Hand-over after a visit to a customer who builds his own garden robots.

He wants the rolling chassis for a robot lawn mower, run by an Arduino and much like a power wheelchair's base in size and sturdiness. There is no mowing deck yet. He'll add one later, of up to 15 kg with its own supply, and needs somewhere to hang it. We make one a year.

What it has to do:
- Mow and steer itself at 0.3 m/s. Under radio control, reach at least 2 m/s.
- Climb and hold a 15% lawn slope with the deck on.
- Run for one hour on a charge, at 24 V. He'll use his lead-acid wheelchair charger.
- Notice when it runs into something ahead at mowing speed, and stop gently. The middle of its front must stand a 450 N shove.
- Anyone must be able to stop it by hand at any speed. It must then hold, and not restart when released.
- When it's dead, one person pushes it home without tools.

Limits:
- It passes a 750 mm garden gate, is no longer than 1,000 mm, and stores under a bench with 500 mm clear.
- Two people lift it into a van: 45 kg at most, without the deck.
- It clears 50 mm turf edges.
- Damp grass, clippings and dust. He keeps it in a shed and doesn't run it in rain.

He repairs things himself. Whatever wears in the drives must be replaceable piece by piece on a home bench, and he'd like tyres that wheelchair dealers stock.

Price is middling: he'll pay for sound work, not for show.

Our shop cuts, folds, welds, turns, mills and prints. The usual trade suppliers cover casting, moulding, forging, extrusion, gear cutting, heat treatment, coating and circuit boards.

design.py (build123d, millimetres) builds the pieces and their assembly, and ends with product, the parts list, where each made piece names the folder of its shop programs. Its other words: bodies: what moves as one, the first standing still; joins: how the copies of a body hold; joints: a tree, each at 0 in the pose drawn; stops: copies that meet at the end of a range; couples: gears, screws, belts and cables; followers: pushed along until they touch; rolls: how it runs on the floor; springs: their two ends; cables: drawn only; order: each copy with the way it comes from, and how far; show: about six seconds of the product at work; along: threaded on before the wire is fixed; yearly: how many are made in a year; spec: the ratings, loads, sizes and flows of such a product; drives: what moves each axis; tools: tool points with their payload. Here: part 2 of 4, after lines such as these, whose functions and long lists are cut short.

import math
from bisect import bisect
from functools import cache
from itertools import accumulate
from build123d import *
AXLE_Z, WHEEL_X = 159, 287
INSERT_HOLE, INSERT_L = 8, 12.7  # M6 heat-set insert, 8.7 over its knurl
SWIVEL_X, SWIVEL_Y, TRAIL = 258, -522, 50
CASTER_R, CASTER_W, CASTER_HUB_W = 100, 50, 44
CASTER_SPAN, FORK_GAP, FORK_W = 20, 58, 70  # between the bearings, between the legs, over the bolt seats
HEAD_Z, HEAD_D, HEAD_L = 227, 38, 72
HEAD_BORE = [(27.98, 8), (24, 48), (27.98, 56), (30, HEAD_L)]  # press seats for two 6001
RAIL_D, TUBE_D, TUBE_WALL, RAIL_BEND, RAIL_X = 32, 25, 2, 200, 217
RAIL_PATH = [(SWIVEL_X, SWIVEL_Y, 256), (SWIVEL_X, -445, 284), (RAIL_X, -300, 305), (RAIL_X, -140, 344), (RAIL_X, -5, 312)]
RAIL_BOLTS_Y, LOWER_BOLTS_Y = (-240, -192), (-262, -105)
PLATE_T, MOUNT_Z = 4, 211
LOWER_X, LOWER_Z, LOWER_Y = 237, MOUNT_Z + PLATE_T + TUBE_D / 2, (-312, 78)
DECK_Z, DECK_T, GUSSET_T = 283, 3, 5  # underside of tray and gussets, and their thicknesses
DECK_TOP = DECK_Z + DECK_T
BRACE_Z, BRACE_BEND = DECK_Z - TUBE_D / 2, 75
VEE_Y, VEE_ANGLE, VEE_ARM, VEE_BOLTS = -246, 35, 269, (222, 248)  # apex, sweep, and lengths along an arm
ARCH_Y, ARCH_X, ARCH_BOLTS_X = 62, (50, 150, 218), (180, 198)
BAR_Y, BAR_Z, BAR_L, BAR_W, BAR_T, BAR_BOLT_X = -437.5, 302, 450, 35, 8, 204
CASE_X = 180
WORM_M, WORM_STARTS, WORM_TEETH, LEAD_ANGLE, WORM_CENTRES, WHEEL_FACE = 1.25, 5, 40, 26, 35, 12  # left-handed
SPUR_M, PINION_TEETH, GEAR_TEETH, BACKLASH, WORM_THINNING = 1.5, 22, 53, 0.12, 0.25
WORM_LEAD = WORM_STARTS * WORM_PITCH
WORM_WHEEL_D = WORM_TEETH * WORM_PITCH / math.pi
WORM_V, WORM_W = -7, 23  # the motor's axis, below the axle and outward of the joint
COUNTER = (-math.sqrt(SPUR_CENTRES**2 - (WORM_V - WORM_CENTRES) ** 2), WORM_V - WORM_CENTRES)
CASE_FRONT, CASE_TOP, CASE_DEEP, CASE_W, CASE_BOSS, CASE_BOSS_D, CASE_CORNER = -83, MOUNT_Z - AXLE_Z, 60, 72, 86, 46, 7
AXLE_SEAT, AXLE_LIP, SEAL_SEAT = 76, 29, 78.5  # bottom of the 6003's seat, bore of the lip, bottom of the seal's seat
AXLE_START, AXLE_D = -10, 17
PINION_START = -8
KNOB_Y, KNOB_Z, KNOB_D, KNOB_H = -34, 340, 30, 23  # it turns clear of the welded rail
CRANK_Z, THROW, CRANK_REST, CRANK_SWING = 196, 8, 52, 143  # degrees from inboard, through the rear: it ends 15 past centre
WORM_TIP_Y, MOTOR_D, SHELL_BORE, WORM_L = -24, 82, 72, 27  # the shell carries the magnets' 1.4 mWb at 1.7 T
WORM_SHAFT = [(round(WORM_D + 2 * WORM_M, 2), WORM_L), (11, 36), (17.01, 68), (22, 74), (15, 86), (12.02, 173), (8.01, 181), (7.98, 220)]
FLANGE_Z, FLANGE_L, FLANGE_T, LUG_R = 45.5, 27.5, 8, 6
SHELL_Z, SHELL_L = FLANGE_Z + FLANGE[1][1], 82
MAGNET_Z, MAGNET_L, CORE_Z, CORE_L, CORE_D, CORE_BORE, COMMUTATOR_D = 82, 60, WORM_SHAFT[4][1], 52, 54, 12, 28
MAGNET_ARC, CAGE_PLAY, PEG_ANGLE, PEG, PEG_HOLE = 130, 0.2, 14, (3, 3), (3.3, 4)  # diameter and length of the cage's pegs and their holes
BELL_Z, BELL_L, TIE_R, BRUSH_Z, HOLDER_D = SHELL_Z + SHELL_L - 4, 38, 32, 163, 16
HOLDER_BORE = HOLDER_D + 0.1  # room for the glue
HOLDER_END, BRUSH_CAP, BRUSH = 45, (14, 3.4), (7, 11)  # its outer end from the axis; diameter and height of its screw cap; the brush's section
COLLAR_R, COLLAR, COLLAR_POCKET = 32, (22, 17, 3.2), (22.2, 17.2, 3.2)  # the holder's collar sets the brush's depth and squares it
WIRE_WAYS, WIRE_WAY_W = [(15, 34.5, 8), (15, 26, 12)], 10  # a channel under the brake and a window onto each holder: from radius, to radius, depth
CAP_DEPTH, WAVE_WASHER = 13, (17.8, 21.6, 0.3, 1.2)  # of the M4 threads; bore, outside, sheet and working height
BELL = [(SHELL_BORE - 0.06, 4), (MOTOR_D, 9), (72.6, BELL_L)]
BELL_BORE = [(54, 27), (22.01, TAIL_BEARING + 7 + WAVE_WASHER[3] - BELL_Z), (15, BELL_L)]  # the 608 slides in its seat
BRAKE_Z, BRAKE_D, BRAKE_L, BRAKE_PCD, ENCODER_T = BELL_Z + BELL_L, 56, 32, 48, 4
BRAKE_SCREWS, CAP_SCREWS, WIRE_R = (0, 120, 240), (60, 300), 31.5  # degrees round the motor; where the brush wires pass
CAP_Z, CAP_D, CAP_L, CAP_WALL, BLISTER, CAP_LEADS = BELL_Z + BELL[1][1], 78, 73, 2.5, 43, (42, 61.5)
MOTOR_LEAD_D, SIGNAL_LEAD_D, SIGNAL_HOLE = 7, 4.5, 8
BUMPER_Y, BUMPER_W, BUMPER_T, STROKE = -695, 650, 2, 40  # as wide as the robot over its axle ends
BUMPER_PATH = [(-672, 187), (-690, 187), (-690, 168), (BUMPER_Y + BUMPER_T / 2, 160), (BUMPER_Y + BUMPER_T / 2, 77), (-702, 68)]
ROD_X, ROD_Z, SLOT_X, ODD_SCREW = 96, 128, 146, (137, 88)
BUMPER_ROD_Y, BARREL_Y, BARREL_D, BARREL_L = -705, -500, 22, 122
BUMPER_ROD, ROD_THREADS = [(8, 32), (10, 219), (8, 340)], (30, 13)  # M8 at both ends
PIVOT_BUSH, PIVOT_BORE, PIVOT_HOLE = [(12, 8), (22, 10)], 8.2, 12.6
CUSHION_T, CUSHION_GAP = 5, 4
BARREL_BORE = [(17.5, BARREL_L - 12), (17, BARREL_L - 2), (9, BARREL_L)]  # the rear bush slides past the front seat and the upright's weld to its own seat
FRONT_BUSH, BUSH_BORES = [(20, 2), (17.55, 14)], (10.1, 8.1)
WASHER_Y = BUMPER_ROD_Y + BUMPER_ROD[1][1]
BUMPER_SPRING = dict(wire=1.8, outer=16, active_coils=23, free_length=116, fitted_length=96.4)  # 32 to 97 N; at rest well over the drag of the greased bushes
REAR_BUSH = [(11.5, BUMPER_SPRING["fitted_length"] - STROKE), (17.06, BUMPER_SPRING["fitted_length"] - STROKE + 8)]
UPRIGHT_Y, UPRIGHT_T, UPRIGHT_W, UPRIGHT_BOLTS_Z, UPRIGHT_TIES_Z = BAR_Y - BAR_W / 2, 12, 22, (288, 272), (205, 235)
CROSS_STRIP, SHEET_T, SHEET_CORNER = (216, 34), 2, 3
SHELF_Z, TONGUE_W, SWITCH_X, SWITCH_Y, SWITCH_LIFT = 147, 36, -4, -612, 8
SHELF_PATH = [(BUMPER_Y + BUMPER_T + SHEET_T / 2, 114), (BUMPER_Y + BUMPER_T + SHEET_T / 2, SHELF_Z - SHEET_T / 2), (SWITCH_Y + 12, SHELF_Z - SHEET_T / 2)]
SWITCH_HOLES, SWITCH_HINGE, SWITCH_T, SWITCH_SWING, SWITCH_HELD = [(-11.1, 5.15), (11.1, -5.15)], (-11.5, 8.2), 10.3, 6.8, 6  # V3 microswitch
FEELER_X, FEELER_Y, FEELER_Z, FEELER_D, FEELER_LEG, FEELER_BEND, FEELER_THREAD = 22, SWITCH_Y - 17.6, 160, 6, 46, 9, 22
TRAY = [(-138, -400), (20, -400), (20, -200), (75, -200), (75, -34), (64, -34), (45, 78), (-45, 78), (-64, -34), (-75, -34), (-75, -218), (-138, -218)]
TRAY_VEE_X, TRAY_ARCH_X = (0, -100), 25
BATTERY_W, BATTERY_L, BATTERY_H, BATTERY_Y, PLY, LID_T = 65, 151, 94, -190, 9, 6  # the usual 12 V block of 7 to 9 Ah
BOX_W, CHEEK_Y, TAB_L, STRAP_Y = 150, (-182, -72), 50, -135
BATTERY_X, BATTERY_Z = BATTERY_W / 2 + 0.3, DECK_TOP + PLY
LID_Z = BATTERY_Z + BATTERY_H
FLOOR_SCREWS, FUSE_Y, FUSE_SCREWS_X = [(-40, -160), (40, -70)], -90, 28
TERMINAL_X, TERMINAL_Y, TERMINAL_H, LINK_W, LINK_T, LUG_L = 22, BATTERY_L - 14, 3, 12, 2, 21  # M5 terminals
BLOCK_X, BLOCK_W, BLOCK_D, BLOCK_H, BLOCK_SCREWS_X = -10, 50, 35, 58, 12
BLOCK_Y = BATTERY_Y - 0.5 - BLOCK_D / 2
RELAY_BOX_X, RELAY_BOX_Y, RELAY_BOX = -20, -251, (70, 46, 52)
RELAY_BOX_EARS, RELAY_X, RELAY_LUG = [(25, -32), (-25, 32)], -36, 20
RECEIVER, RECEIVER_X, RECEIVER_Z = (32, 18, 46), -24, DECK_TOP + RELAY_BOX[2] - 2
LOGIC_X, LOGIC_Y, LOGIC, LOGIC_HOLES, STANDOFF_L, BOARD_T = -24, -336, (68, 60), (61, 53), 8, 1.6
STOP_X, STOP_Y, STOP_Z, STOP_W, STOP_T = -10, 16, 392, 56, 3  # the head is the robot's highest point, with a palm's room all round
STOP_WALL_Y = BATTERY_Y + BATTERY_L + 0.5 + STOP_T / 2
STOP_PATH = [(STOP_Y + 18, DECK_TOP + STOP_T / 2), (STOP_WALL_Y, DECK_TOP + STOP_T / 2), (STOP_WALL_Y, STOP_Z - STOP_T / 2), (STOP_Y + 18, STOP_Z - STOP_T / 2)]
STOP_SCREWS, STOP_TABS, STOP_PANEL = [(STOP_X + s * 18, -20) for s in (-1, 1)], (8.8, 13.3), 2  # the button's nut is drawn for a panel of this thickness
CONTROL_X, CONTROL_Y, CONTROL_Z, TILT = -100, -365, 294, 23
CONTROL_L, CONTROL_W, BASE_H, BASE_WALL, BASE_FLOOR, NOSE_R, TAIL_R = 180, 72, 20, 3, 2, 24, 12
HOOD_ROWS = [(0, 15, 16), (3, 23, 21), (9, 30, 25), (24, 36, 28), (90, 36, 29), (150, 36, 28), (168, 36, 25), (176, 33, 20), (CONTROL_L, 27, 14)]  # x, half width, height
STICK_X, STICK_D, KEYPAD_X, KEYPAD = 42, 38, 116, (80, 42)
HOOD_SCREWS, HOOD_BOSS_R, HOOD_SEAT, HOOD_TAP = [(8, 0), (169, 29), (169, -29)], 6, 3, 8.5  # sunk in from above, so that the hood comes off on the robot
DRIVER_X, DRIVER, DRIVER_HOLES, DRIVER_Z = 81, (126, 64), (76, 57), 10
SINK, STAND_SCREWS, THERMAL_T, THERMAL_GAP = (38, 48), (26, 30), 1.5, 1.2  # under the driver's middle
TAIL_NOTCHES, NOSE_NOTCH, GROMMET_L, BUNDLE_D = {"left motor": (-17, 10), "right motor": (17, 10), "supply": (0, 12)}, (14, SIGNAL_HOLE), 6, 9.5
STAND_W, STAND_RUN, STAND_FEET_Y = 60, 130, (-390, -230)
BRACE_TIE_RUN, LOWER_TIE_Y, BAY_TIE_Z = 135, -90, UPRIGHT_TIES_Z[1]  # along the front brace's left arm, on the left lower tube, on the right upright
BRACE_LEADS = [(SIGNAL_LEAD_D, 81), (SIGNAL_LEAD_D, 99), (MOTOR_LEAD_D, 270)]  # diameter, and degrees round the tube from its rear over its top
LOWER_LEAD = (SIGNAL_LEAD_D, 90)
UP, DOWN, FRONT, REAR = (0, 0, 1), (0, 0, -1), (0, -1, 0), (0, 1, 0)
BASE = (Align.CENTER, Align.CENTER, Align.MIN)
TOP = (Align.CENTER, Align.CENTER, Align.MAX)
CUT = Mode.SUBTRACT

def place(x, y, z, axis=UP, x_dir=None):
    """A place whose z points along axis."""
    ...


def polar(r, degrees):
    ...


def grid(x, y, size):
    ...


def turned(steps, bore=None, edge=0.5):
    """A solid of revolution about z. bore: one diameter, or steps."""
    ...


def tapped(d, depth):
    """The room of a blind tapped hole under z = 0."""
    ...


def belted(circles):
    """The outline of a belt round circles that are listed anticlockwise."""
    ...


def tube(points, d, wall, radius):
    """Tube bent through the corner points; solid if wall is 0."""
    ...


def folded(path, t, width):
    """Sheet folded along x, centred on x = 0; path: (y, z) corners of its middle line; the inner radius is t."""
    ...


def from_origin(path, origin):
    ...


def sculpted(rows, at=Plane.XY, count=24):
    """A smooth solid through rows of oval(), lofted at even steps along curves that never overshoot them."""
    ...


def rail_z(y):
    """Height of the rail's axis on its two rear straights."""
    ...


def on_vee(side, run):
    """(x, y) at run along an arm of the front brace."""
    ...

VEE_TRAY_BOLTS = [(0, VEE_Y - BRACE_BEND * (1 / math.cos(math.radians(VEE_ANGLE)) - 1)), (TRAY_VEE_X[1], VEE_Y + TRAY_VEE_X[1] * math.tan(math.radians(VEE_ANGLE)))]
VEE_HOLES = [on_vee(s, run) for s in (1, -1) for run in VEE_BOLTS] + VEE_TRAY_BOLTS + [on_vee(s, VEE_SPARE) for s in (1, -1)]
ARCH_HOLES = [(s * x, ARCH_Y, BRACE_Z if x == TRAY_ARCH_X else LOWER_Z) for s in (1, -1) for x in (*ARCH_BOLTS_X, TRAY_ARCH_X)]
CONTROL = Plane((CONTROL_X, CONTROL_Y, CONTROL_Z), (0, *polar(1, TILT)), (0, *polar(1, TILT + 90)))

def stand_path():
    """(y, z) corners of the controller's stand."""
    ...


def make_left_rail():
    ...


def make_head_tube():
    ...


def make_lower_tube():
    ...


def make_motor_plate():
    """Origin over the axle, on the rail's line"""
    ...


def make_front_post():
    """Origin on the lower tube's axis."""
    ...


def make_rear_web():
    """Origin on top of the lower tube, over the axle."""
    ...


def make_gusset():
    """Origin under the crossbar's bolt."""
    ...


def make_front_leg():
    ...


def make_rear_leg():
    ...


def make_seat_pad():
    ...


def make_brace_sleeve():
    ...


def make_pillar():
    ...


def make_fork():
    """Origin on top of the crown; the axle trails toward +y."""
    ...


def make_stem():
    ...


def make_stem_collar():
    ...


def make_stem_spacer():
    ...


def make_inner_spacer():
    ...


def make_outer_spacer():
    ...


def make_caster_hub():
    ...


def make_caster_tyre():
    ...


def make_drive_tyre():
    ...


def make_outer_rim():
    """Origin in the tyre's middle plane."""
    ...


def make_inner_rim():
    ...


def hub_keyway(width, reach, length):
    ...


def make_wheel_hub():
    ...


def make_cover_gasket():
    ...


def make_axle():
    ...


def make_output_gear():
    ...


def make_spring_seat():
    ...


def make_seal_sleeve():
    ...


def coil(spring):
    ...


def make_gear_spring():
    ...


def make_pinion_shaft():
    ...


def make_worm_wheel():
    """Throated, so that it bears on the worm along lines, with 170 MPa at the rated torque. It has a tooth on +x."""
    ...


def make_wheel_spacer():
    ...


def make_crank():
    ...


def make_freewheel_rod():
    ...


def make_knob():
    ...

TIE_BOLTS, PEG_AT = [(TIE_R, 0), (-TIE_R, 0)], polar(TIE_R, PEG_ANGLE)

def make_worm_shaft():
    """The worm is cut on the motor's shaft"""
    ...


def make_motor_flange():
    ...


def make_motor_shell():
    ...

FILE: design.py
def make_magnet_cage():
    """Spaces the magnets while they are glued in; its pegs clock their field to flange and bell, and so to the brushes. Origin on its ring"""
    inner, outer = CORE_D / 2 + 1.5, SHELL_BORE / 2 - CAGE_PLAY
    start, tongue = FLANGE_Z + FLANGE_L + CAGE_PLAY - MAGNET_Z, BELL_Z - CAGE_PLAY - MAGNET_Z
    arc = 180 - MAGNET_ARC - 0.6
    with BuildPart() as cage:
        with BuildSketch(Plane.XY.offset(start)):
            Circle(outer)
            Circle(inner, mode=CUT)
        extrude(amount=-start)
        for turn in (0, 180):
            with BuildSketch(Plane.XZ.rotated((0, 0, turn - arc / 2))):
                Polygon((inner, 0), (outer, 0), (outer, tongue), (inner, tongue), align=None)
            revolve(axis=Axis.Z, revolution_arc=arc)
        with Locations(*TIE_BOLTS):
            Cylinder(2.25, 2 * SHELL_L, mode=CUT)
        with Locations((*PEG_AT, start - PEG[1])):
            add(turned([(PEG[0], tongue - start + 2 * PEG[1])]))
    return cage.part


def wire_way(start, end):
    with BuildSketch() as way:
        with GridLocations(1, start + end, 1, 2):
            RectangleRounded(WIRE_WAY_W, end - start, 3.2)
    return way.sketch


def make_end_bell():
    with BuildPart() as bell:
        add(turned(BELL, BELL_BORE))
        with Locations(place(0, 0, BRUSH_Z - BELL_Z, REAR)):
            Cylinder(HOLDER_BORE / 2, 2 * MOTOR_D, mode=CUT)
        with BuildSketch(*[Plane((0, s * COLLAR_R, BRUSH_Z - BELL_Z), (1, 0, 0), (0, s, 0)) for s in (1, -1)]):
            RectangleRounded(*COLLAR_POCKET)
        extrude(amount=MOTOR_D / 2 - COLLAR_R, mode=CUT)
        for start, end, depth in WIRE_WAYS:
            extrude(wire_way(start, end).moved(Pos(0, 0, BELL_L)), amount=depth, dir=DOWN, mode=CUT)
        with Locations(*TIE_BOLTS):
            Cylinder(2.25, BELL_L, align=BASE, mode=CUT)
        with Locations(PEG_AT):
            Cylinder(PEG_HOLE[0] / 2, PEG_HOLE[1], align=BASE, mode=CUT)
        with Locations(*[polar(BRAKE_PCD / 2, a) for a in BRAKE_SCREWS]):
            Cylinder(1.5, BELL_L, align=BASE, mode=CUT)
        with Locations(*[(*polar(TIE_R, a), BELL_L) for a in CAP_SCREWS]):
            add(tapped(4, CAP_DEPTH), mode=CUT)
    return bell.part


def make_brake_cap():
    """The leads leave toward -x, which is inboard."""
    bore = CAP_D / 2 - CAP_WALL
    blister = (BLISTER, 22, CAP_L - 3 - 31)
    with BuildPart() as cap:
        Cylinder(CAP_D / 2, CAP_L, align=BASE)
        fillet(cap.edges().group_by(Axis.Z)[-1], 3)
        with Locations((0, 0, 31)):
            Box(*blister, align=(Align.MAX, Align.CENTER, Align.MIN))
        Cylinder(bore, CAP_L - CAP_WALL, align=BASE, mode=CUT)
        with Locations((0, 0, 33)):
            Box(*[a - b for a, b in zip(blister, (2, 4, 3))], align=(Align.MAX, Align.CENTER, Align.MIN), mode=CUT)
        with Locations(*[(*polar(TIE_R + 0.8, a), BRAKE_Z - CAP_Z) for a in CAP_SCREWS]):
            Cylinder(4.5, CAP_Z + CAP_L - BRAKE_Z - 1, align=BASE)
        with Locations(*[polar(TIE_R, a) for a in CAP_SCREWS]):
            Cylinder(2.25, CAP_L, align=BASE, mode=CUT)
        with BuildSketch(Plane.XZ):
            SlotCenterToCenter(2 * (BRUSH_Z - CAP_Z), HOLDER_D + 4, rotation=90)  # passes the brush holders
        extrude(amount=CAP_D, both=True, mode=CUT)
        for z, d in zip(CAP_LEADS, (12, SIGNAL_HOLE)):
            with Locations(place(-BLISTER, 0, z, (1, 0, 0))):
                Cylinder(d / 2, 8, mode=CUT)
    return cap.part


def make_magnet():
    with BuildPart() as magnet:
        with BuildSketch(Plane.XZ):
            Polygon((CORE_D / 2 + 0.6, 0), (SHELL_BORE / 2 - 0.05, 0), (SHELL_BORE / 2 - 0.05, MAGNET_L), (CORE_D / 2 + 0.6, MAGNET_L), align=None)
        revolve(axis=Axis.Z, revolution_arc=MAGNET_ARC)
    return magnet.part


def armature_slots():
    with BuildSketch() as slots:
        with PolarLocations(CORE_D / 2 - 8, 12):
            SlotOverall(12, 5)
    return slots.sketch


def make_armature_core():
    """A motor winder stacks it on the bare shaft, against the shoulder, and then winds, skims and balances it there."""
    with BuildPart() as core:
        Cylinder(CORE_D / 2, CORE_L, align=BASE)
        Cylinder(CORE_BORE / 2, CORE_L, align=BASE, mode=CUT)
        extrude(armature_slots(), amount=CORE_L, mode=CUT)
    return core.part


def make_armature_winding():
    """Coils in the slots, their two heads, and the commutator."""
    with BuildPart() as winding:
        with Locations((0, 0, -5.5), (0, 0, CORE_L + 5.5)):
            Cylinder(CORE_D / 2 - 1.5, 11)
        fillet(winding.edges().group_by(Axis.Z)[0] + winding.edges().group_by(Axis.Z)[-1], 8)
        extrude(armature_slots(), amount=CORE_L)
        with Locations((0, 0, CORE_L + 10)):
            Cylinder(COMMUTATOR_D / 2, BRUSH_Z + 7 - CORE_Z - CORE_L - 10, align=BASE)
        Cylinder(CORE_BORE / 2, 4 * CORE_L, mode=CUT)
        Cylinder(WORM_SHAFT[4][0] / 2 + 1, CORE_L, align=TOP, mode=CUT)
    return winding.part


def make_brush_holder():
    """z runs outward from the motor's axis."""
    nose, body = COMMUTATOR_D / 2 + 2, BELL_BORE[0][0] / 2 - 2
    with BuildPart() as holder:
        with Locations((0, 0, nose)):
            Box(BRUSH[0] + 2, BRUSH[1] + 2, body - nose, align=BASE)  # the brass box, on which the wire is soldered
        with Locations((0, 0, body)):
            Cylinder(HOLDER_D / 2, HOLDER_END - body, align=BASE)
        with BuildSketch(Plane.XY.offset(COLLAR_R)):
            RectangleRounded(*COLLAR)
        extrude(amount=2.4)
        Box(BRUSH[0] + 0.1, BRUSH[1] + 0.1, HOLDER_END, align=BASE, mode=CUT)
        with Locations((0, 0, HOLDER_END)):
            Cylinder(BRUSH_CAP[0] / 2, BRUSH_CAP[1], align=TOP, mode=CUT)
    return holder.part


def make_brush_cap():
    with BuildPart() as cap:
        Cylinder(BRUSH_CAP[0] / 2, BRUSH_CAP[1], align=TOP)
        Box(1.5, 11, 3, mode=CUT)
    return cap.part


def make_carbon_brush():
    with BuildPart() as brush:
        with Locations((0, 0, 13)):
            Box(*BRUSH, 18, align=BASE)
            Cylinder(3.2, HOLDER_END - BRUSH_CAP[1] - 13, align=BASE)  # its spring and lead
        Cylinder(COMMUTATOR_D / 2, 20, rotation=(90, 0, 0), mode=CUT)
    return brush.part


def make_brake_body():
    screws = [polar(BRAKE_PCD / 2, a) for a in BRAKE_SCREWS]
    with BuildPart() as body:
        Cylinder(BRAKE_D / 2, BRAKE_L, align=BASE)
        with Locations((0, 0, 3)):
            Cylinder(BRAKE_D, 5, align=BASE, mode=CUT)  # the disc runs between flange and pressure plate
        with Locations(*screws):
            Cylinder(2.75, BRAKE_L, align=BASE)
            Cylinder(1.6, BRAKE_L, align=BASE, mode=CUT)
        Cylinder(7.5, BRAKE_L, align=BASE, mode=CUT)
    return body.part


def make_brake_disc():
    with BuildPart() as disc:
        with Locations((0, 0, 0.15)):
            Cylinder(20.25, 4.7, align=BASE)  # released, it runs clear of both plates
        Cylinder(7, 10, align=BASE)
        Cylinder(4, 10, align=BASE, mode=CUT)
        add(hub_keyway(2, 5, 10), mode=CUT)
    return disc.part


def make_encoder_reader():
    with BuildPart() as reader:
        Cylinder(BRAKE_D / 2, ENCODER_T, align=BASE)
        Cylinder(9, ENCODER_T, align=BASE, mode=CUT)
        with Locations(*[polar(BRAKE_PCD / 2, a) for a in BRAKE_SCREWS]):
            Cylinder(1.6, ENCODER_T, align=BASE, mode=CUT)
    return reader.part


def make_encoder_ring():
    """Of plastic-bonded ferrite. It is pushed on, and pulled off to change the brake."""
    with BuildPart() as ring:
        add(turned([(16, ENCODER_T)], 7.94, 0.3))
    return ring.part


# ======== Bumper
def make_bumper_plate():
    """Origin on the front face, between the two bolts."""
    with BuildPart() as plate:
        add(folded(from_origin(BUMPER_PATH, (BUMPER_Y, ROD_Z)), BUMPER_T, BUMPER_W))
        with BuildSketch(Plane.XZ):
            with GridLocations(2 * ROD_X, 1, 2, 1):
                Circle(PIVOT_HOLE / 2)
            with GridLocations(2 * SLOT_X, 1, 2, 1):
                SlotOverall(24, 5)
            with Locations((ODD_SCREW[0], ODD_SCREW[1] - ROD_Z)):
                Circle(2.75)
        extrude(amount=-2 * BUMPER_T, mode=CUT)
    return plate.part


SHELF_HOLES = [(SWITCH_X - u, SWITCH_Y - v) for u, v in SWITCH_HOLES]


def make_switch_shelf():
    """Backs the plate between its bolts and carries the switch. Same origin as the plate"""
    with BuildPart() as shelf:
        add(folded(from_origin(SHELF_PATH, (BUMPER_Y, ROD_Z)), SHEET_T, 2 * ROD_X + 30))
        with BuildSketch():
            for s in (1, -1):
                edge = SWITCH_X + s * TONGUE_W / 2
                Polygon((s * 130, 20), (edge + s * 20, 20), (edge, 60), (edge, 120), (s * 130, 120), align=None)
        extrude(amount=40, both=True, mode=CUT)
        corners = shelf.edges().filter_by(Axis.Z).group_by(Axis.Y)[-1] + shelf.edges().filter_by(Axis.Z).filter_by_position(Axis.Y, 19, 21).sort_by(Axis.X)[::3]
        fillet(corners, SHEET_CORNER)
        with Locations(*[place(s * ROD_X, 0, 0, REAR) for s in (1, -1)]):
            Cylinder(PIVOT_HOLE / 2, 20, mode=CUT)
        with Locations(*from_origin(SHELF_HOLES, (0, BUMPER_Y))):
            Cylinder(1.7, 80, mode=CUT)
    return shelf.part


def make_pivot_bush():
    """The dome nut is tight on it; plate and shelf rock on it against the cushion."""
    with BuildPart() as bush:
        add(turned(PIVOT_BUSH, PIVOT_BORE, 0.3))
    return bush.part


def make_cushion():
    with BuildPart() as cushion:
        with BuildSketch():
            Circle(PIVOT_BUSH[1][0] / 2)
            Circle(PIVOT_HOLE / 2, mode=CUT)
        extrude(amount=CUSHION_T)
    return cushion.part


def make_bumper_rod():
    with BuildPart() as rod:
        add(turned(BUMPER_ROD))
    return rod.part


def make_barrel():
    (bore, step), (seat, depth), (eye, _) = BARREL_BORE
    with BuildPart() as barrel:
        add(turned([(BARREL_D, BARREL_L)], eye))
        with Locations(place(0, 0, 0, DOWN)):
            CounterSinkHole(bore / 2, bore / 2 + 0.5, step, 90)
            Hole(seat / 2, depth)
    return barrel.part


def make_front_bush():
    with BuildPart() as bush:
        add(turned(FRONT_BUSH, BUSH_BORES[0], 0.4))
    return bush.part


def make_rear_bush():
    with BuildPart() as bush:
        add(turned(REAR_BUSH, BUSH_BORES[1], 0.4))
    return bush.part


def make_bumper_spring():
    return coil(BUMPER_SPRING)


UPRIGHT_TAPS = [(z - ROD_Z, 6) for z in (*UPRIGHT_BOLTS_Z, FEELER_Z)]


def make_upright():
    """Origin in its eye."""
    with BuildPart() as upright:
        with BuildSketch():
            Rectangle(UPRIGHT_W, BAR_Z - ROD_Z, align=(Align.CENTER, Align.MIN))
            Circle(BARREL_D / 2 + 8)
            Circle(BARREL_D / 2 + 0.1, mode=CUT)
            for y, d in UPRIGHT_TAPS:
                with Locations((0, y)):
                    Circle(d / 2, mode=CUT)
        extrude(amount=UPRIGHT_T)
    return upright.part


def make_cross_strip():
    """A perforated strip that braces the uprights."""
    with BuildPart() as strip:
        with BuildSketch():
            RectangleRounded(*CROSS_STRIP, SHEET_CORNER)
            with GridLocations(2 * ROD_X, UPRIGHT_BOLTS_Z[0] - UPRIGHT_BOLTS_Z[1], 2, 2):
                Circle(3.3, mode=CUT)
            with GridLocations(28, 1, 6, 1):
                Circle(6, mode=CUT)
            with GridLocations(28, 14, 5, 2):
                Circle(2.5, mode=CUT)
        extrude(amount=SHEET_T)
    return strip.part


def make_low_bar():
    with BuildPart() as bar:
        with BuildSketch():
            RectangleRounded(2 * ROD_X + UPRIGHT_W, 20, 3)
            with Locations((-ROD_X, 0), (FEELER_X, 0), (ROD_X, 0)):
                Circle(3.3, mode=CUT)
        extrude(amount=DECK_T)
    return bar.part


FEELER_PATH = [(0, 8, 0), (0, FEELER_Y - UPRIGHT_Y, 0), (-FEELER_LEG, FEELER_Y - UPRIGHT_Y, 0)]


def make_feeler():
    """Its leg holds the switch pressed until the plate gives way; its two nuts set it. Origin behind the low bar."""
    return tube(FEELER_PATH, FEELER_D, 0, FEELER_BEND)


def make_switch_body():
    with BuildPart() as body:
        Box(27.8, 15.9, SWITCH_T, align=BASE)
        fillet(body.edges().filter_by(Axis.Z), 1)
        with Locations(*[(*SWITCH_HINGE, z) for z in (1.2, SWITCH_T - 1.2)]):
            Box(3, 2, 2.4)
        with Locations((*SWITCH_HINGE, SWITCH_T / 2)):
            Cylinder(0.8, SWITCH_T - 2, mode=CUT)
        with Locations(*SWITCH_HOLES):
            Cylinder(1.55, SWITCH_T, align=BASE, mode=CUT)
        with Locations(place(6.3, 8, SWITCH_T / 2, REAR)):
            Cylinder(2, 12, mode=CUT)
        with Locations((-9, -11.5, SWITCH_T / 2)):
            Box(0.5, 9, 4.8)  # common
        with Locations(*[(17.4, y, SWITCH_T / 2) for y in (4.5, -1.5)]):
            Box(9, 0.5, 4.8)  # closed and open contact
    return body.part


def make_switch_lever():
    with BuildPart() as lever:
        with Locations(Location((*SWITCH_HINGE, SWITCH_T / 2), (0, 0, 6.9))):
            Cylinder(0.7, SWITCH_T - 2.2)
            with Locations((12.5, 0.65)):
                Box(25, 0.5, 4.4)
            with Locations((25, 2.1, -1.95), (25, 2.1, 1.95)):
                Box(3, 3.4, 0.5)
            with Locations((25, 3.6)):
                Cylinder(2.4, 3.2)  # roller
                Cylinder(0.8, 5)
        with Locations(place(6.3, 10.85, SWITCH_T / 2, FRONT)):
            Cylinder(1.5, 4, align=BASE)  # plunger
    return lever.part


# ======== Tray, battery box and housings
STAND_HOLES = [(CONTROL_X + s * 22, y) for s in (1, -1) for y in STAND_FEET_Y]
TRAY_BOLTS = VEE_TRAY_BOLTS + [(s * TRAY_ARCH_X, ARCH_Y) for s in (1, -1)]
BLOCK_SCREWS = [(BLOCK_X + s * BLOCK_SCREWS_X, BLOCK_Y) for s in (1, -1)]
RELAY_SCREWS = [(RELAY_BOX_X + x, RELAY_BOX_Y + y) for x, y in RELAY_BOX_EARS] + [(RELAY_X + RELAY_LUG, RELAY_BOX_Y + 10)]


def make_tray():
    with BuildPart() as tray:
        with BuildSketch() as sketch:
            Polygon(*TRAY, align=None)
            fillet(sketch.vertices(), 4)
            for d, holes in ((6.6, TRAY_BOLTS), (4.5, STAND_HOLES + STOP_SCREWS + RELAY_SCREWS + FLOOR_SCREWS), (3.9, BLOCK_SCREWS), (3.4, grid(LOGIC_X, LOGIC_Y, LOGIC_HOLES))):
                with Locations(*holes):
                    Circle(d / 2, mode=CUT)
        extrude(amount=DECK_T)
    return tray.part


CHEEK_MID = sum(CHEEK_Y) / 2
FUSE_HOLES = [(s * FUSE_SCREWS_X, FUSE_Y - CHEEK_MID) for s in (1, -1)]
FLOOR_HOLE, FUSE_HOLE, SUNK = (4.5, 9.4), (3.4, 7.1), 0.2  # clearance and countersink for M4 and M3; the heads lie under the face


def make_box_floor():
    """Origin under the batteries' front edge. The cheeks' tabs are glued into its notches."""
    with BuildPart() as floor:
        with BuildSketch():
            Rectangle(BOX_W, BATTERY_L, align=(Align.CENTER, Align.MIN))
            with Locations(*[(s * BOX_W / 2, CHEEK_MID - BATTERY_Y) for s in (1, -1)]):
                Rectangle(2 * PLY, TAB_L + 0.1, mode=CUT)
        extrude(amount=PLY)
        with Locations(*[(x, y - BATTERY_Y, PLY) for x, y in FLOOR_SCREWS]):
            CounterSinkHole(FLOOR_HOLE[0] / 2, FLOOR_HOLE[1] / 2, PLY, 90)
    return floor.part


def make_box_cheek():
    with BuildPart() as cheek:
        with BuildSketch():
            Rectangle(CHEEK_Y[1] - CHEEK_Y[0], BATTERY_H, align=(Align.CENTER, Align.MIN))
            with Locations((0, -PLY)):
                Rectangle(TAB_L, PLY + BATTERY_H + LID_T, align=(Align.CENTER, Align.MIN))
        extrude(amount=PLY)
    return cheek.part


def make_box_lid():
    with BuildPart() as lid:
        with BuildSketch():
            Rectangle(BOX_W, CHEEK_Y[1] - CHEEK_Y[0])
            with GridLocations(BOX_W, 1, 2, 1):
                Rectangle(2 * PLY, TAB_L + 0.4, mode=CUT)
        extrude(amount=LID_T)
        with Locations(*[place(x, y, 0, DOWN) for x, y in FUSE_HOLES]):
            CounterSinkHole(FUSE_HOLE[0] / 2, FUSE_HOLE[1] / 2, LID_T, 90)
    return lid.part


BLOCK_PILOT = (2.2, 22)


def make_block():
    """Keeps the batteries from sliding forward; its grain runs along x."""
    with BuildPart() as block:
        Box(BLOCK_W, BLOCK_D, BLOCK_H, align=BASE)
        with GridLocations(2 * BLOCK_SCREWS_X, 1, 2, 1):
            Cylinder(BLOCK_PILOT[0] / 2, BLOCK_PILOT[1], align=BASE, mode=CUT)
    return block.part


def make_stop_bracket():
    """Keeps the batteries from sliding back and carries the stop button. Origin on the tray at its wall"""
    with BuildPart() as bracket:
        add(folded(from_origin(STOP_PATH, (STOP_WALL_Y, DECK_TOP)), STOP_T, STOP_W))
        with Locations((0, STOP_Y - STOP_WALL_Y, STOP_Z - DECK_TOP)):
            Cylinder(8.1, 10, mode=CUT)
        with Locations(*from_origin(STOP_SCREWS, (STOP_X, STOP_WALL_Y))):
            Cylinder(2.25, 10, mode=CUT)
    return bracket.part


def make_battery_link():
    """Joins the batteries in series"""
    span = 2 * (BATTERY_X - TERMINAL_X)
    with BuildPart() as link:
        with BuildSketch():
            SlotCenterToCenter(span, LINK_W)
            with GridLocations(span, 1, 2, 1):
                Circle(3, mode=CUT)
        extrude(amount=LINK_T)
    return link.part


def make_lug_cap():
    """Insulates a battery's outer post and its lug; the lead leaves toward +x."""
    with BuildPart() as cap:
        for wall, top, mode in ((1, 7.2, Mode.ADD), (0, 6.2, CUT)):
            with BuildSketch(Plane.XY.offset(-TERMINAL_H)):
                Circle(5.98 + wall)
                Rectangle(LUG_L + 1, 6.2 + 2 * wall, align=(Align.MIN, Align.CENTER))
            extrude(amount=TERMINAL_H + top, mode=mode)
    return cap.part


def make_link_cap():
    """Insulates the link and the two posts under it."""
    with BuildPart() as cap:
        for wall, top, mode in ((1, 6, Mode.ADD), (0, 5, CUT), (0.12, 0, CUT)):  # it grips the link and clears the posts
            with BuildSketch(Plane.XY.offset(-TERMINAL_H)):
                SlotCenterToCenter(2 * (BATTERY_X - TERMINAL_X), LINK_W - 0.04 + 2 * wall)
            extrude(amount=TERMINAL_H + top, mode=mode)
    return cap.part


def make_relay_box():
    """An upturned cup over the main relay, with a nest for the receiver."""
    length, width, height = RELAY_BOX
    with BuildPart() as box:
        with BuildSketch():
            RectangleRounded(length, width, 10)
        extrude(amount=height)
        fillet(box.edges().group_by(Axis.Z)[-1], 4)
        with BuildSketch():
            with Locations(*[(x, y - math.copysign(5, y)) for x, y in RELAY_BOX_EARS]):
                SlotOverall(22, 12, rotation=90)
            with Locations(*RELAY_BOX_EARS):
                Circle(2.25, mode=CUT)
        extrude(amount=3)
        with BuildSketch():
            RectangleRounded(length - 5, width - 5, 7.5)
        extrude(amount=height - 4, mode=CUT)
        with Locations((RECEIVER_X - RELAY_BOX_X, 0, RECEIVER_Z - DECK_TOP)):
            Box(RECEIVER[0] + 0.4, RECEIVER[1] + 0.4, 5, align=BASE, mode=CUT)
        with BuildSketch(Plane.YZ.offset(-length / 2)):  # the leads pass through this window
            with Locations((0, 39)):
                SlotOverall(26, 9)
        extrude(amount=6, both=True, mode=CUT)
    return box.part


def base_sketch(inset=0):
    with BuildSketch() as sketch:
        with Locations((CONTROL_L / 2, 0)):
            Rectangle(CONTROL_L - 2 * inset, CONTROL_W - 2 * inset)
        fillet(sketch.vertices().group_by(Axis.X)[0], NOSE_R - inset)
        fillet(sketch.vertices().group_by(Axis.X)[-1], TAIL_R - inset)
    return sketch.sketch


def base_room(level):
    """What is hollow in the controller's base just under that level."""
    with BuildSketch() as room:
        add(base_sketch(BASE_WALL))
        with Locations((HOOD_SCREWS[0][0] - HOOD_BOSS_R, 0)):
            SlotOverall(4 * HOOD_BOSS_R, 2 * HOOD_BOSS_R, mode=CUT)
        with Locations(*[(x + HOOD_BOSS_R, y + math.copysign(HOOD_BOSS_R, y)) for x, y in HOOD_SCREWS[1:]]):
            RectangleRounded(4 * HOOD_BOSS_R, 4 * HOOD_BOSS_R, HOOD_BOSS_R, mode=CUT)
        if level <= DRIVER_Z:
            with Locations(*[(x, y + math.copysign(4, y)) for x, y in grid(DRIVER_X, 0, DRIVER_HOLES)]):
                SlotOverall(16, 8, rotation=90, mode=CUT)
        fillet([v for v in room.vertices() if is_corner(room, v)], 3.2)
        if level < DRIVER_Z:
            with Locations((DRIVER_X, 0)):
                RectangleRounded(*SINK, 4, mode=CUT)
    return room.sketch


def is_corner(sketch, vertex):
    ways = [e % (0 if (e @ 0 - Vector(vertex)).length < 1e-4 else 1) for e in sketch.edges() if min((e @ k - Vector(vertex)).length for k in (0, 1)) < 1e-4]
    return len(ways) == 2 and ways[0].cross(ways[1]).length > 0.05


BASE_LEVELS = [(BASE_H, DRIVER_Z), (DRIVER_Z, DRIVER_Z - THERMAL_GAP), (DRIVER_Z - THERMAL_GAP, BASE_FLOOR)]


def notches():
    """The rooms of the leads' sleeves, about the joint of base and hood."""
    with BuildPart() as rooms:
        for x, (y, d) in [(0, NOSE_NOTCH), *((CONTROL_L, notch) for notch in TAIL_NOTCHES.values())]:
            with Locations(place(x, y, 0, (1, 0, 0))):
                Cylinder(d / 2, 3 * GROMMET_L)
    return rooms.part


def make_controller_base():
    """Also the driver's heat sink."""
    with BuildPart() as base:
        extrude(base_sketch(), amount=BASE_H)
        for top, bottom in BASE_LEVELS:
            extrude(base_room(top).moved(Pos(0, 0, bottom)), amount=top - bottom, dir=UP, mode=CUT)
        for d, holes in ((3, DRIVER_HOLES), (4, STAND_SCREWS)):
            with Locations(*grid(DRIVER_X, 0, holes)):
                Cylinder(d / 2, DRIVER_Z, align=BASE, mode=CUT)
        with Locations(*[(x, y, BASE_H) for x, y in HOOD_SCREWS]):
            add(tapped(3, HOOD_TAP), mode=CUT)
        add(notches().moved(Pos(0, 0, BASE_H)), mode=CUT)
    return base.part


KEYPAD_Z, KEYPAD_LEAD_X = 26, KEYPAD_X - 30  # floor of the keypad's recess


def make_controller_hood():
    """Origin on the base's rim."""
    outer = sculpted([(x, -half, half, -2, high, 5, -2) for x, half, high in HOOD_ROWS], count=30)
    inner = sculpted([(3 + x * (CONTROL_L - 6) / CONTROL_L, 3 - half, half - 3, -4, high - 5, 5, -4) for x, half, high in HOOD_ROWS], count=30)
    with BuildPart() as hollow:
        add(inner)
        with Locations(*HOOD_SCREWS):
            Cylinder(HOOD_BOSS_R, 80, mode=CUT)  # leaves the screws' bosses
    with BuildPart() as hood:
        add(outer)
        add(hollow.part, mode=CUT)
        with Locations((STICK_X, 0, 18)):
            Cylinder(STICK_D / 2 + 2, 7.5, align=BASE)
        with BuildSketch():
            add(base_sketch())
            add(base_sketch(BASE_WALL + 3), mode=CUT)
        extrude(amount=2.5)
        Box(3 * CONTROL_L, 2 * CONTROL_W, 10, align=TOP, mode=CUT)
        with Locations((STICK_X, 0, 20.5)):
            Cylinder(STICK_D / 2, 20, align=BASE, mode=CUT)
        with BuildSketch(Plane.XY.offset(KEYPAD_Z)):
            with Locations((KEYPAD_X, 0)):
                RectangleRounded(KEYPAD[0] + 0.6, KEYPAD[1] + 0.6, 6.3)
        extrude(amount=10, mode=CUT)
        with Locations((KEYPAD_LEAD_X, 0, KEYPAD_Z)):
            Box(6, 14, 14, mode=CUT)  # passes the keypad's plug, JST PH of five poles
        with Locations(*[(x, y, 30) for x, y in HOOD_SCREWS]):
            CounterBoreHole(1.75, 3.2, 30 - HOOD_SEAT)
        add(notches(), mode=CUT)
    return hood.part


def make_controller_stand():
    """Origin on the tray under the controller's nose"""
    origin = (CONTROL_X, CONTROL_Y, DECK_TOP)
    with BuildPart() as stand:
        add(folded(from_origin(stand_path(), origin[1:]), SHEET_T, STAND_W))
        with Locations(*from_origin(STAND_HOLES, origin)):
            Cylinder(2.25, 8, mode=CUT)
        with Locations(*[Pos(-Vector(origin)) * CONTROL.location * Pos(x, y) for x, y in grid(DRIVER_X, 0, STAND_SCREWS)]):
            Cylinder(2.25, 8, mode=CUT)
    return stand.part


def bare_board(size, holes):
    with BuildPart() as board:
        with BuildSketch():
            RectangleRounded(*size, 3)
            with Locations(*grid(0, 0, holes)):
                Circle(1.6, mode=CUT)
        extrude(amount=BOARD_T)
    return board.part


def make_driver_board():
    return bare_board(DRIVER, DRIVER_HOLES)


def make_logic_board():
    return bare_board(LOGIC, LOGIC_HOLES)


# ======== Bought electrics
TERMINALS = [(-TERMINAL_X, TERMINAL_Y, BATTERY_H + TERMINAL_H), (TERMINAL_X, TERMINAL_Y, BATTERY_H + TERMINAL_H)]


def make_battery():
    with BuildPart() as battery:
        Box(BATTERY_W, BATTERY_L, BATTERY_H, align=(Align.CENTER, Align.MIN, Align.MIN))
        fillet(battery.edges().filter_by(Axis.Z), 3)
        with BuildSketch(Plane.XY.offset(BATTERY_H - 12)):  # the lid's seam
            with Locations((0, BATTERY_L / 2)):
                Rectangle(BATTERY_W + 2, BATTERY_L + 2)
                RectangleRounded(BATTERY_W - 1.6, BATTERY_L - 1.6, 2.2, mode=CUT)
        extrude(amount=1, mode=CUT)
        with Locations(*TERMINALS):
            Cylinder(6, TERMINAL_H, align=TOP)
            Cylinder(2.5, 9, align=TOP, mode=CUT)
    return battery.part


def make_cable_lug():
    """Its wire leaves toward +x."""
    with BuildPart() as lug:
        with BuildSketch():
            Circle(5)
            Rectangle(LUG_L - 9, 5, align=(Align.MIN, Align.CENTER))
            Circle(2.65, mode=CUT)
        extrude(amount=LINK_T)
        with Locations(place(LUG_L, 0, 3, (1, 0, 0))):
            Cylinder(3, 11, align=TOP)
            Cylinder(2.2, 8, align=TOP, mode=CUT)
    return lug.part


def make_strap():
    height = LID_Z + LID_T - DECK_Z
    with BuildPart() as strap:
        with BuildSketch():
            RectangleRounded(BOX_W + 3.4, height + 3.4, 1.7)
            with Locations((-BOX_W / 2 - 4, 0)):
                Rectangle(7, 11)  # ratchet head
            Rectangle(BOX_W, height, mode=CUT)
        extrude(amount=3.8, both=True)
    return strap.part

def cable_tie(bundle):
    """Drawn round a sketch, with its head toward -x."""
    with BuildPart() as tie:
        with BuildSketch():
            add(bundle)
            offset(amount=1)
            add(bundle, mode=CUT)
        extrude(amount=1.25, both=True)
        with Locations((bundle.bounding_box().min.X - 1.9, 0)):
            Box(3.6, 5, 2.5)
    return tie.part


def on_tube(d, degrees):
    """The centre and radius of a lead that lies along a frame tube."""
    return polar((TUBE_D + d) / 2, degrees), d / 2


def make_brace_tie():
    core, (rear, front, under) = ((0, 0), TUBE_D / 2), (on_tube(*lead) for lead in BRACE_LEADS)
    return cable_tie(belted([core, rear, front, core, under]))


def make_lower_tie():
    return cable_tie(belted([((0, 0), TUBE_D / 2), on_tube(*LOWER_LEAD)]))


def make_bay_tie():
    """Round an upright and the motor lead on its +x edge."""
    return cable_tie(Pos(MOTOR_LEAD_D / 2, 0) * Rectangle(UPRIGHT_W + MOTOR_LEAD_D, UPRIGHT_T))


def make_fuse_block():
    with BuildPart() as block:
        Box(2 * FUSE_SCREWS_X - 12, 26, 20, align=BASE)
        fillet(block.edges().group_by(Axis.Z)[-1] + block.edges().filter_by(Axis.Z), 4)
        with BuildSketch():
            SlotCenterToCenter(2 * FUSE_SCREWS_X, 10)
            with GridLocations(2 * FUSE_SCREWS_X, 1, 2, 1):
                Circle(1.6, mode=CUT)
        extrude(amount=4)
    return block.part


def make_relay():
    with BuildPart() as relay:
        Box(28, 28, 25, align=BASE)
        fillet(relay.edges().filter_by(Axis.Z), 2)
        with Locations((RELAY_LUG - 3, 10)):
            Box(14, 8, 3, align=BASE)
        with Locations((RELAY_LUG, 10)):
            Cylinder(2.2, 3, align=BASE, mode=CUT)
        with Locations((0, 8, 25), (0, -8, 25)):
            Box(9.5, 1.2, 12, align=BASE)  # contact
        with Locations((-8, 0, 25), (8, 0, 25)):
            Box(6.3, 0.8, 12, align=BASE)  # coil
    return relay.part


def make_receiver():
    with BuildPart() as receiver:
        Box(*RECEIVER, align=BASE)
        fillet(receiver.edges().group_by(Axis.Z)[-1] + receiver.edges().filter_by(Axis.Z), 2.5)
        with Locations((6, -RECEIVER[1] / 2, 14)):
            Box(11, 4, 8, mode=CUT)  # servo header, 2.54 pitch
    return receiver.part


def make_keypad():
    with BuildPart() as keypad:
        with BuildSketch():
            RectangleRounded(*KEYPAD, 6)
        extrude(amount=2)
        with BuildSketch(Plane.XY.offset(2)):
            with Locations((-22, -10), (-22, 10), (24, 0)):
                Circle(6)
            RectangleRounded(8, 30, 2)  # charge gauge
        extrude(amount=0.8)
    return keypad.part


def make_thermal_pad():
    with BuildPart() as pad:
        with BuildSketch():
            RectangleRounded(*SINK, 4)
        extrude(amount=THERMAL_T)
    return pad.part


def make_terminal_strip():
    with BuildPart() as strip:
        Box(29, 5.1, 2.5, align=BASE)
        with GridLocations(8, 1, 4, 1):
            Box(7, 16.5, 6.4, align=BASE)
            with Locations((0, -4.2), (0, 4.2)):
                Cylinder(3.05, 13, align=BASE)
                with Locations((0, 0, 11.5)):
                    Cylinder(2.25, 2, align=BASE, mode=CUT)
        with GridLocations(16, 1, 2, 1):
            Cylinder(1.35, 13, align=BASE, mode=CUT)
            with Locations((0, 0, 6.4)):
                Cylinder(2.4, 7, align=BASE, mode=CUT)
    return strip.part


def make_stop_body():
    with BuildPart() as body:
        Cylinder(10, 5, align=BASE)
        fillet(body.edges().group_by(Axis.Z)[-1], 1.2)
        Cylinder(8, 9.5, align=TOP)
        with Locations((0, 0, 5)):
            Cylinder(6.7, 10, mode=CUT)
    return body.part


def make_stop_nut():
    with BuildPart() as ring_nut:
        with Locations((0, 0, -STOP_PANEL - 2)):
            Cylinder(10, 4)
            with PolarLocations(10, 12):
                Cylinder(1, 4, mode=CUT)
            Cylinder(8, 4, mode=CUT)
    return ring_nut.part


def make_stop_contacts():
    with BuildPart() as contacts:
        with Locations((0, 0, -9.5)):
            Box(20, 20, 6, align=TOP)
        fillet(contacts.edges().filter_by(Axis.Z), 2)
        with Locations((-4.4, 0, -15.5), (4.4, 0, -15.5)):
            Box(8.5, 17.8, 12.5, align=TOP)
        with Locations(*[(x, y, -28) for x, y in grid(0, 0, STOP_TABS)]):
            Box(2.8, 0.5, 6, align=TOP)
    return contacts.part


def make_stop_head():
    with BuildPart() as head:
        with Locations((0, 0, 13)):
            Cylinder(15, 14, align=BASE)
        fillet(head.edges().group_by(Axis.Z)[-1], 7)
        with Locations((0, 0, 4.2)):
            Cylinder(6.55, 10, align=BASE)
    return head.part


# ======== Standard parts
CAP_HEADS = {2.5: (4.5, 2), 3: (5.5, 2.5), 4: (7, 3), 5: (8.5, 4), 6: (10, 5)}  # head, key
BUTTON_HEADS = {3: (5.7, 1.65, 2), 4: (7.6, 2.2, 2.5), 5: (9.5, 2.75, 3), 6: (10.5, 3.3, 4), 8: (14, 4.4, 5)}  # head, height, key
SUNK_HEADS = {3: (6.7, 2), 4: (9, 2.5)}  # head, key
NUTS = {3: (5.5, 2.4, 4), 4: (7, 3.2, 5), 5: (8, 4.7, 6.2), 6: (10, 5.2, 7), 8: (13, 6.8, 9.2), 10: (16, 8.4, 11.4), 12: (18, 10.8, 14.4)}  # flats, height, height with insert
BEARINGS = {608: (8, 22, 7), 6000: (10, 26, 8), 6001: (12, 28, 8), 6003: (17, 35, 10)}


@cache
def cap_screw(d, length):
    head, key = CAP_HEADS[d]
    with BuildPart() as screw:
        Cylinder(head / 2, d, align=BASE)
        Cylinder(d / 2, length, align=TOP)
        chamfer(screw.edges().group_by(Axis.Z)[0] + screw.edges().group_by(Axis.Z)[-1], 0.1 * d)
        with BuildSketch(Plane.XY.offset(d)):
            RegularPolygon(key / 2, 6, major_radius=False)
        extrude(amount=-0.55 * d, mode=CUT)
    return screw.part


@cache
def button_screw(d, length, point=0):
    """With a point: a tapping screw."""
    head, high, key = BUTTON_HEADS.get(d, (1.9 * d, 0.83 * d, 0.7 * d))
    tip = [(0.1 * d, -length), (d / 2, point - length)] if point else [(0.39 * d, -length), (d / 2, 0.11 * d - length)]
    with BuildPart() as screw:
        with BuildSketch(Plane.XZ):
            with BuildLine():
                Polyline((0.7 * key, high), (0, high), (0, -length), *tip, (d / 2, 0), (head / 2, 0), (head / 2, 0.2 * high))
                RadiusArc((head / 2, 0.2 * high), (0.7 * key, high), -0.55 * head)
            make_face()
        revolve(axis=Axis.Z)
        with BuildSketch(Plane.XY.offset(high)):
            RegularPolygon(key / 2, 6, major_radius=False)
        extrude(amount=-0.6 * high, mode=CUT)
    return screw.part


@cache
def sunk_screw(d, length):
    head, key = SUNK_HEADS[d]
    with BuildPart() as screw:
        Cylinder(d / 2, length, align=TOP)
        chamfer(screw.edges().group_by(Axis.Z)[0], 0.1 * d)
        Cone(d / 2, head / 2, (head - d) / 2, align=TOP)
        with BuildSketch():
            RegularPolygon(key / 2, 6, major_radius=False)
        extrude(amount=-0.44 * d, mode=CUT)
    return screw.part


@cache
def nut(d, kind="plain"):
    flats, high, tall = NUTS[d]
    high = 6.4 if kind == "dome" else high
    with BuildPart() as piece:
        with BuildSketch():
            RegularPolygon(flats / 2, 6, major_radius=False)
        extrude(amount=high)
        with BuildSketch(Plane.XZ):
            Polygon((0, 0), (flats / 2, 0), (0.6 * flats, 0.08 * flats), (0.6 * flats, high - 0.08 * flats), (flats / 2, high), (0, high), align=None)
        revolve(axis=Axis.Z, mode=Mode.INTERSECT)
        if kind != "plain":
            Cylinder(0.47 * flats, tall if kind == "lock" else 2 * d, align=BASE)
            fillet(piece.edges().group_by(Axis.Z)[-1], 0.06 * flats if kind == "lock" else 0.45 * flats)
        Cylinder(d / 2, 1.2 * d if kind == "dome" else tall, align=BASE, mode=CUT)
    return piece.part


@cache
def ring(bore, d, high, edge=0):
    with BuildPart() as piece:
        add(turned([(d, high)], bore, edge))
    return piece.part


def o_ring(bore, cord):
    with BuildPart() as piece:
        Torus((bore + cord) / 2, cord / 2)
    return piece.part


@cache
def inner_ring(size):
    """With its row of balls."""
    bore, d, wide = BEARINGS[size]
    with BuildPart() as piece:
        add(ring(bore, bore + 0.32 * (d - bore), wide, 0.3))
        with Locations((0, 0, wide / 2)):
            Torus((bore + d) / 4, 0.14 * (d - bore))
    return piece.part


@cache
def outer_ring(size):
    """With its two seals."""
    bore, d, wide = BEARINGS[size]
    with BuildPart() as piece:
        add(ring(bore + 0.32 * (d - bore) + 0.5, d, wide, 0.3))
        with Locations((0, 0, wide / 2)):
            Torus((bore + d) / 4, 0.14 * (d - bore) + 0.1, mode=CUT)
    return piece.part


def make_rim_insert():
    """Its knurl is melted into the hole"""
    with BuildPart() as insert:
        Cylinder(INSERT_HOLE / 2 + 0.04, INSERT_L, align=BASE)
        Cylinder(3, INSERT_L, align=BASE, mode=CUT)
    return insert.part


def make_wave_washer():
    bore, d, t, high = WAVE_WASHER
    edges = [Edge.make_spline([(*polar(across / 2, a), (high - t) * (1 + math.cos(math.radians(3 * a))) / 2) for a in range(0, 360, 10)], periodic=True) for across in (bore, d)]
    with BuildPart() as washer:
        extrude(Face.make_surface_from_curves(*edges), amount=t, dir=UP)
    return washer.part


@cache
def key(width, length):
    with BuildPart() as piece:
        with BuildSketch():
            SlotOverall(length, width)
        extrude(amount=width)
        chamfer(piece.edges().group_by(Axis.Z)[0] + piece.edges().group_by(Axis.Z)[-1], 0.3 if width > 4 else 0.2)
    return piece.part


@cache
def spring_pin(d, length):
    with BuildPart() as pin:
        Cylinder(d / 2, length)
        Cylinder(0.3 * d, length, mode=CUT)
        Box(0.36, d, length, align=(Align.CENTER, Align.MAX, Align.CENTER), mode=CUT)
    return pin.part


@cache
def lip_seal(shaft, d, wide=7):
    """Its open side, toward the grease, is +z."""
    r, h = shaft / 2, (d - shaft) / 2
    case = [(0.93, 0), (1, 0.1), (1, 0.9), (0.93, 1), (0.76, 1), (0.72, 0.95), (0.72, 0.28)]
    lip = [(0.3, 0.28), (0.25, 0.42), (0.3, 0.56), (0.41, 0.66), (0.36, 0.88), (0.23, 0.95), (0, 0.72), (0.205, 0.28), (0.22, 0)]
    with BuildPart() as seal:
        with BuildSketch(Plane.XZ):
            Polygon(*[(r + a * h, b * wide) for a, b in case], *[(r + a * wide, b * wide) for a, b in lip], align=None)
        revolve(axis=Axis.Z)
    return seal.part


def circlip(groove, width, t, gap):
    """width is positive on a shaft and negative in a bore."""
    with BuildPart() as clip:
        with BuildSketch():
            with Locations((0, 0.2 * width)):
                Circle(groove / 2 + 0.8 * width, mode=Mode.ADD if width > 0 else Mode.PRIVATE)
            Circle(groove / 2, mode=CUT if width > 0 else Mode.ADD)
            if width < 0:
                with Locations((0, 0.2 * width)):
                    Circle(groove / 2 + 0.8 * width, mode=CUT)
            Rectangle(gap, groove, align=(Align.CENTER, Align.MAX), mode=CUT)
        extrude(amount=t)
    return clip.part


def tube_plug(d, bore, head=4, deep=13):
    with BuildPart() as plug:
        Cylinder(d / 2, head, align=BASE)
        fillet(plug.edges().group_by(Axis.Z)[-1], 0.4 * head)
        Cylinder(bore / 2 - 1.2, deep, align=TOP)
        with Locations(*[(0, 0, -deep * k / 4.6) for k in (1, 2, 3, 4)]):
            Cylinder(bore / 2, 0.9, align=BASE)  # oversize ribs, drawn bent to the tube's bore
        Cylinder(bore / 2 - 2.8, deep, align=TOP, mode=CUT)
    return plug.part


def make_grommet():
    with BuildPart() as grommet:
        with Locations((0, 0, 1), (0, 0, -3)):
            Cylinder(8, 2)
        fillet(grommet.edges(), 0.8)
        Cylinder(6, 2, align=TOP)
        Cylinder(4, 10, mode=CUT)
    return grommet.part


def sleeve_grommet(lead, hole):
    return ring(lead + 0.1, hole + 0.3, GROMMET_L, 0.3)


def make_standoff():
    with BuildPart() as standoff:
        add(turned([(6.5, STANDOFF_L)], edge=0.44))
        with BuildSketch():
            RegularPolygon(2.75, 6, major_radius=False, rotation=30)
            Circle(1.5, mode=CUT)
        extrude(amount=STANDOFF_L, mode=Mode.INTERSECT)
    return standoff.part


def dowel(d, length):
    return ring(None, d, length, 0.1 * d)


# ======== Places. s is 1 on the left side and -1 on the right
SIDES = (1, -1)
LEFT, RIGHT = (1, 0, 0), (-1, 0, 0)
FLIP = Rot(180, 0, 0)
MESH = Vector(0, *COUNTER).normalized()  # from the axle to the countershaft
PINION_TURN = Rot(0, 0, 180 / PINION_TEETH)
CASTER_Y = SWIVEL_Y + TRAIL
HEAD_SEATS = (HEAD_Z, HEAD_Z + HEAD_BORE[1][1])
SWITCH = place(SWITCH_X, SWITCH_Y, SHELF_Z + SWITCH_LIFT, UP, RIGHT)
CUSHION_Y = BUMPER_Y + BUMPER_T + SHEET_T + CUSHION_GAP / 2
SPRING_END_Y = WASHER_Y + 1.6 + BUMPER_SPRING["fitted_length"]
TAIL = Vector(RAIL_PATH[-1]) - Vector(RAIL_PATH[-2])
OLD_BOLTS = [(RAIL_X, y, rail_z(y), RAIL_D) for y in RAIL_BOLTS_Y], [(LOWER_X, y, LOWER_Z, TUBE_D) for y in LOWER_BOLTS_Y]
BRACE_ENDS = [((*on_vee(s, VEE_ARM), BRACE_Z), (s * polar(1, VEE_ANGLE)[0], -polar(1, VEE_ANGLE)[1], 0)) for s in SIDES] + [((s * ARCH_X[-1], ARCH_Y, LOWER_Z), (s, 0, 0)) for s in SIDES]
BRACE_BOLTS = [(x, y, DECK_Z + GUSSET_T, DECK_Z - TUBE_D) for x, y in VEE_HOLES[:4]] + [(x, y, z + TUBE_D / 2, MOUNT_Z) for x, y, z in ARCH_HOLES if z == LOWER_Z]
BRACE_BOLTS += [(x, y, DECK_TOP, DECK_Z - TUBE_D) for x, y in TRAY_BOLTS]  # x, y, z of the head and of the nut


def lying(s, x, y, z, t):
    """A level plate, turned over for the right side."""
    return place(s * x, y, z + t * (s < 0), (0, 0, s), (s, 0, 0))


def standing(s, x, y, z):
    """A plate across the robot, turned round for the right side."""
    return place(s * x, y + s * PLATE_T / 2, z, (0, -s, 0), (s, 0, 0))


def in_case(s, w, at=(0, 0), x_dir=MESH):
    return place(s * (CASE_X + w), at[0], AXLE_Z + at[1], (s, 0, 0), x_dir)


def on_counter(s, w):
    return in_case(s, w, COUNTER) * PINION_TURN


def in_seat(seat):
    z, d, _, _, depth = seat
    return place(d / 2 - depth, 0, z, LEFT)


def on_wheel(s, x):
    return in_case(s, x - CASE_X)


def in_motor(s, z, x=0, y=0):
    return place(s * (CASE_X + WORM_W), WORM_TIP_Y, AXLE_Z + WORM_V, FRONT, (s, 0, 0)) * Pos(x, y, z)


def on_rotor(s, z):
    """Turned so that a gap of the worm takes the uppermost tooth of its wheel."""
    up, step = Plane(on_counter(s, 0)).to_local_coords(on_counter(s, 0).position + Vector(UP)), 360 / WORM_TEETH
    lean = (step / 2 - math.degrees(math.atan2(up.Y, up.X))) % step - step / 2
    tooth = WORM_TIP_Y - COUNTER[0] + s * math.radians(lean) * WORM_WHEEL_D / 2
    return in_motor(s, z) * Rot(0, 0, 360 * tooth / WORM_LEAD - 90 * s)


def in_cap(s, lead, depth):
    """On a lead's way out of the brake cap, that far under the blister's face."""
    return in_motor(s, CAP_Z + CAP_LEADS[lead], depth - BLISTER) * Rot(0, -90, 0)


def on_crank(s, z):
    x, y = polar(1, CRANK_REST)
    return place(s * RAIL_X, KNOB_Y, z, UP, (-s * x, y, 0))


def on_swivel(s, z):
    return Pos(s * SWIVEL_X, SWIVEL_Y, z)


def on_caster(s, x):
    return place(s * SWIVEL_X + x, CASTER_Y, CASTER_R, LEFT)


def on_rod(s, y, axis=REAR):
    return place(s * ROD_X, y, ROD_Z, axis)


def in_control(x, y, z):
    return CONTROL.location * Pos(x, y, z)


def in_notch(x, y):
    """In the joint of base and hood, with z along the lead."""
    return CONTROL.location * place(x, y, BASE_H, LEFT, DOWN)


def on_terminal(x, z=0):
    return Pos(x, BATTERY_Y + TERMINAL_Y, LID_Z + TERMINAL_H + z)


AXLE_BEARINGS, COUNTER_BEARINGS = (AXLE_START, AXLE_SEAT - 10), (PINION_START, CASE_DEEP)
CASTER_BEARINGS = (-CASTER_SPAN / 2 - 7, CASTER_SPAN / 2)
BRUSHES = [Pos(0, 0, BRUSH_Z) * place(0, 0, 0, way) for way in (FRONT, REAR)]
MOTOR_NOTCHES, SUPPLY_NOTCH, GROMMET_X = [TAIL_NOTCHES["left motor"], TAIL_NOTCHES["right motor"]], TAIL_NOTCHES["supply"], CONTROL_L - GROMMET_L
BRACE_TIE = place(*on_vee(1, BRACE_TIE_RUN), BRACE_Z, (*polar(1, -VEE_ANGLE), 0), (*polar(1, 90 - VEE_ANGLE), 0))
LOWER_TIE, BAY_TIE = place(LOWER_X, LOWER_TIE_Y, LOWER_Z, FRONT), Pos(-ROD_X, UPRIGHT_Y + UPRIGHT_T / 2, BAY_TIE_Z)
TRAY_SCREWS = [(*hole, STOP_T) for hole in STOP_SCREWS] + [(*hole, SHEET_T) for hole in STAND_HOLES]  # x, y, and the sheet that each holds


if __name__ == "__main__":
    rail, head_tube, lower_tube, motor_plate, gusset = make_left_rail(), make_head_tube(), make_lower_tube(), make_motor_plate(), make_gusset()
    front_post, rear_web, front_leg, rear_leg, seat_pad, pillar = make_front_post(), make_rear_web(), make_front_leg(), make_rear_leg(), make_seat_pad(), make_pillar()
    fork, stem, stem_collar, stem_spacer, caster_hub, caster_tyre = make_fork(), make_stem(), make_stem_collar(), make_stem_spacer(), make_caster_hub(), make_caster_tyre()
    inner_spacer, outer_spacer, drive_tyre, outer_rim, inner_rim = make_inner_spacer(), make_outer_spacer(), make_drive_tyre(), make_outer_rim(), make_inner_rim()
    wheel_hub, axle, output_gear, gear_spring, spring_seat, seal_sleeve = make_wheel_hub(), make_axle(), make_output_gear(), make_gear_spring(), make_spring_seat(), make_seal_sleeve()
    pinion_shaft, worm_wheel, wheel_spacer, crank, freewheel_rod, knob = make_pinion_shaft(), make_worm_wheel(), make_wheel_spacer(), make_crank(), make_freewheel_rod(), make_knob()
    worm_shaft, motor_flange, motor_shell, end_bell, brake_cap, magnet = make_worm_shaft(), make_motor_flange(), make_motor_shell(), make_end_bell(), make_brake_cap(), make_magnet()
    core, winding, brush_holder, brush, brake_body, brake_disc = make_armature_core(), make_armature_winding(), make_brush_holder(), make_carbon_brush(), make_brake_body(), make_brake_disc()
    reader, encoder_ring, grommet, standoff, battery, box_cheek = make_encoder_reader(), make_encoder_ring(), make_grommet(), make_standoff(), make_battery(), make_box_cheek()
    bumper_rod, barrel, front_bush, rear_bush, bumper_spring, upright = make_bumper_rod(), make_barrel(), make_front_bush(), make_rear_bush(), make_bumper_spring(), make_upright()
    head_plug, tail_plug, lower_plug = tube_plug(HEAD_D, HEAD_BORE[-1][0], 3), tube_plug(RAIL_D, RAIL_D - 2 * TUBE_WALL), tube_plug(TUBE_D, TUBE_D - 2 * TUBE_WALL)
    brace_sleeve, gasket, pivot_bush, cushion, signal_grommet = make_brace_sleeve(), make_cover_gasket(), make_pivot_bush(), make_cushion(), sleeve_grommet(SIGNAL_LEAD_D, SIGNAL_HOLE)
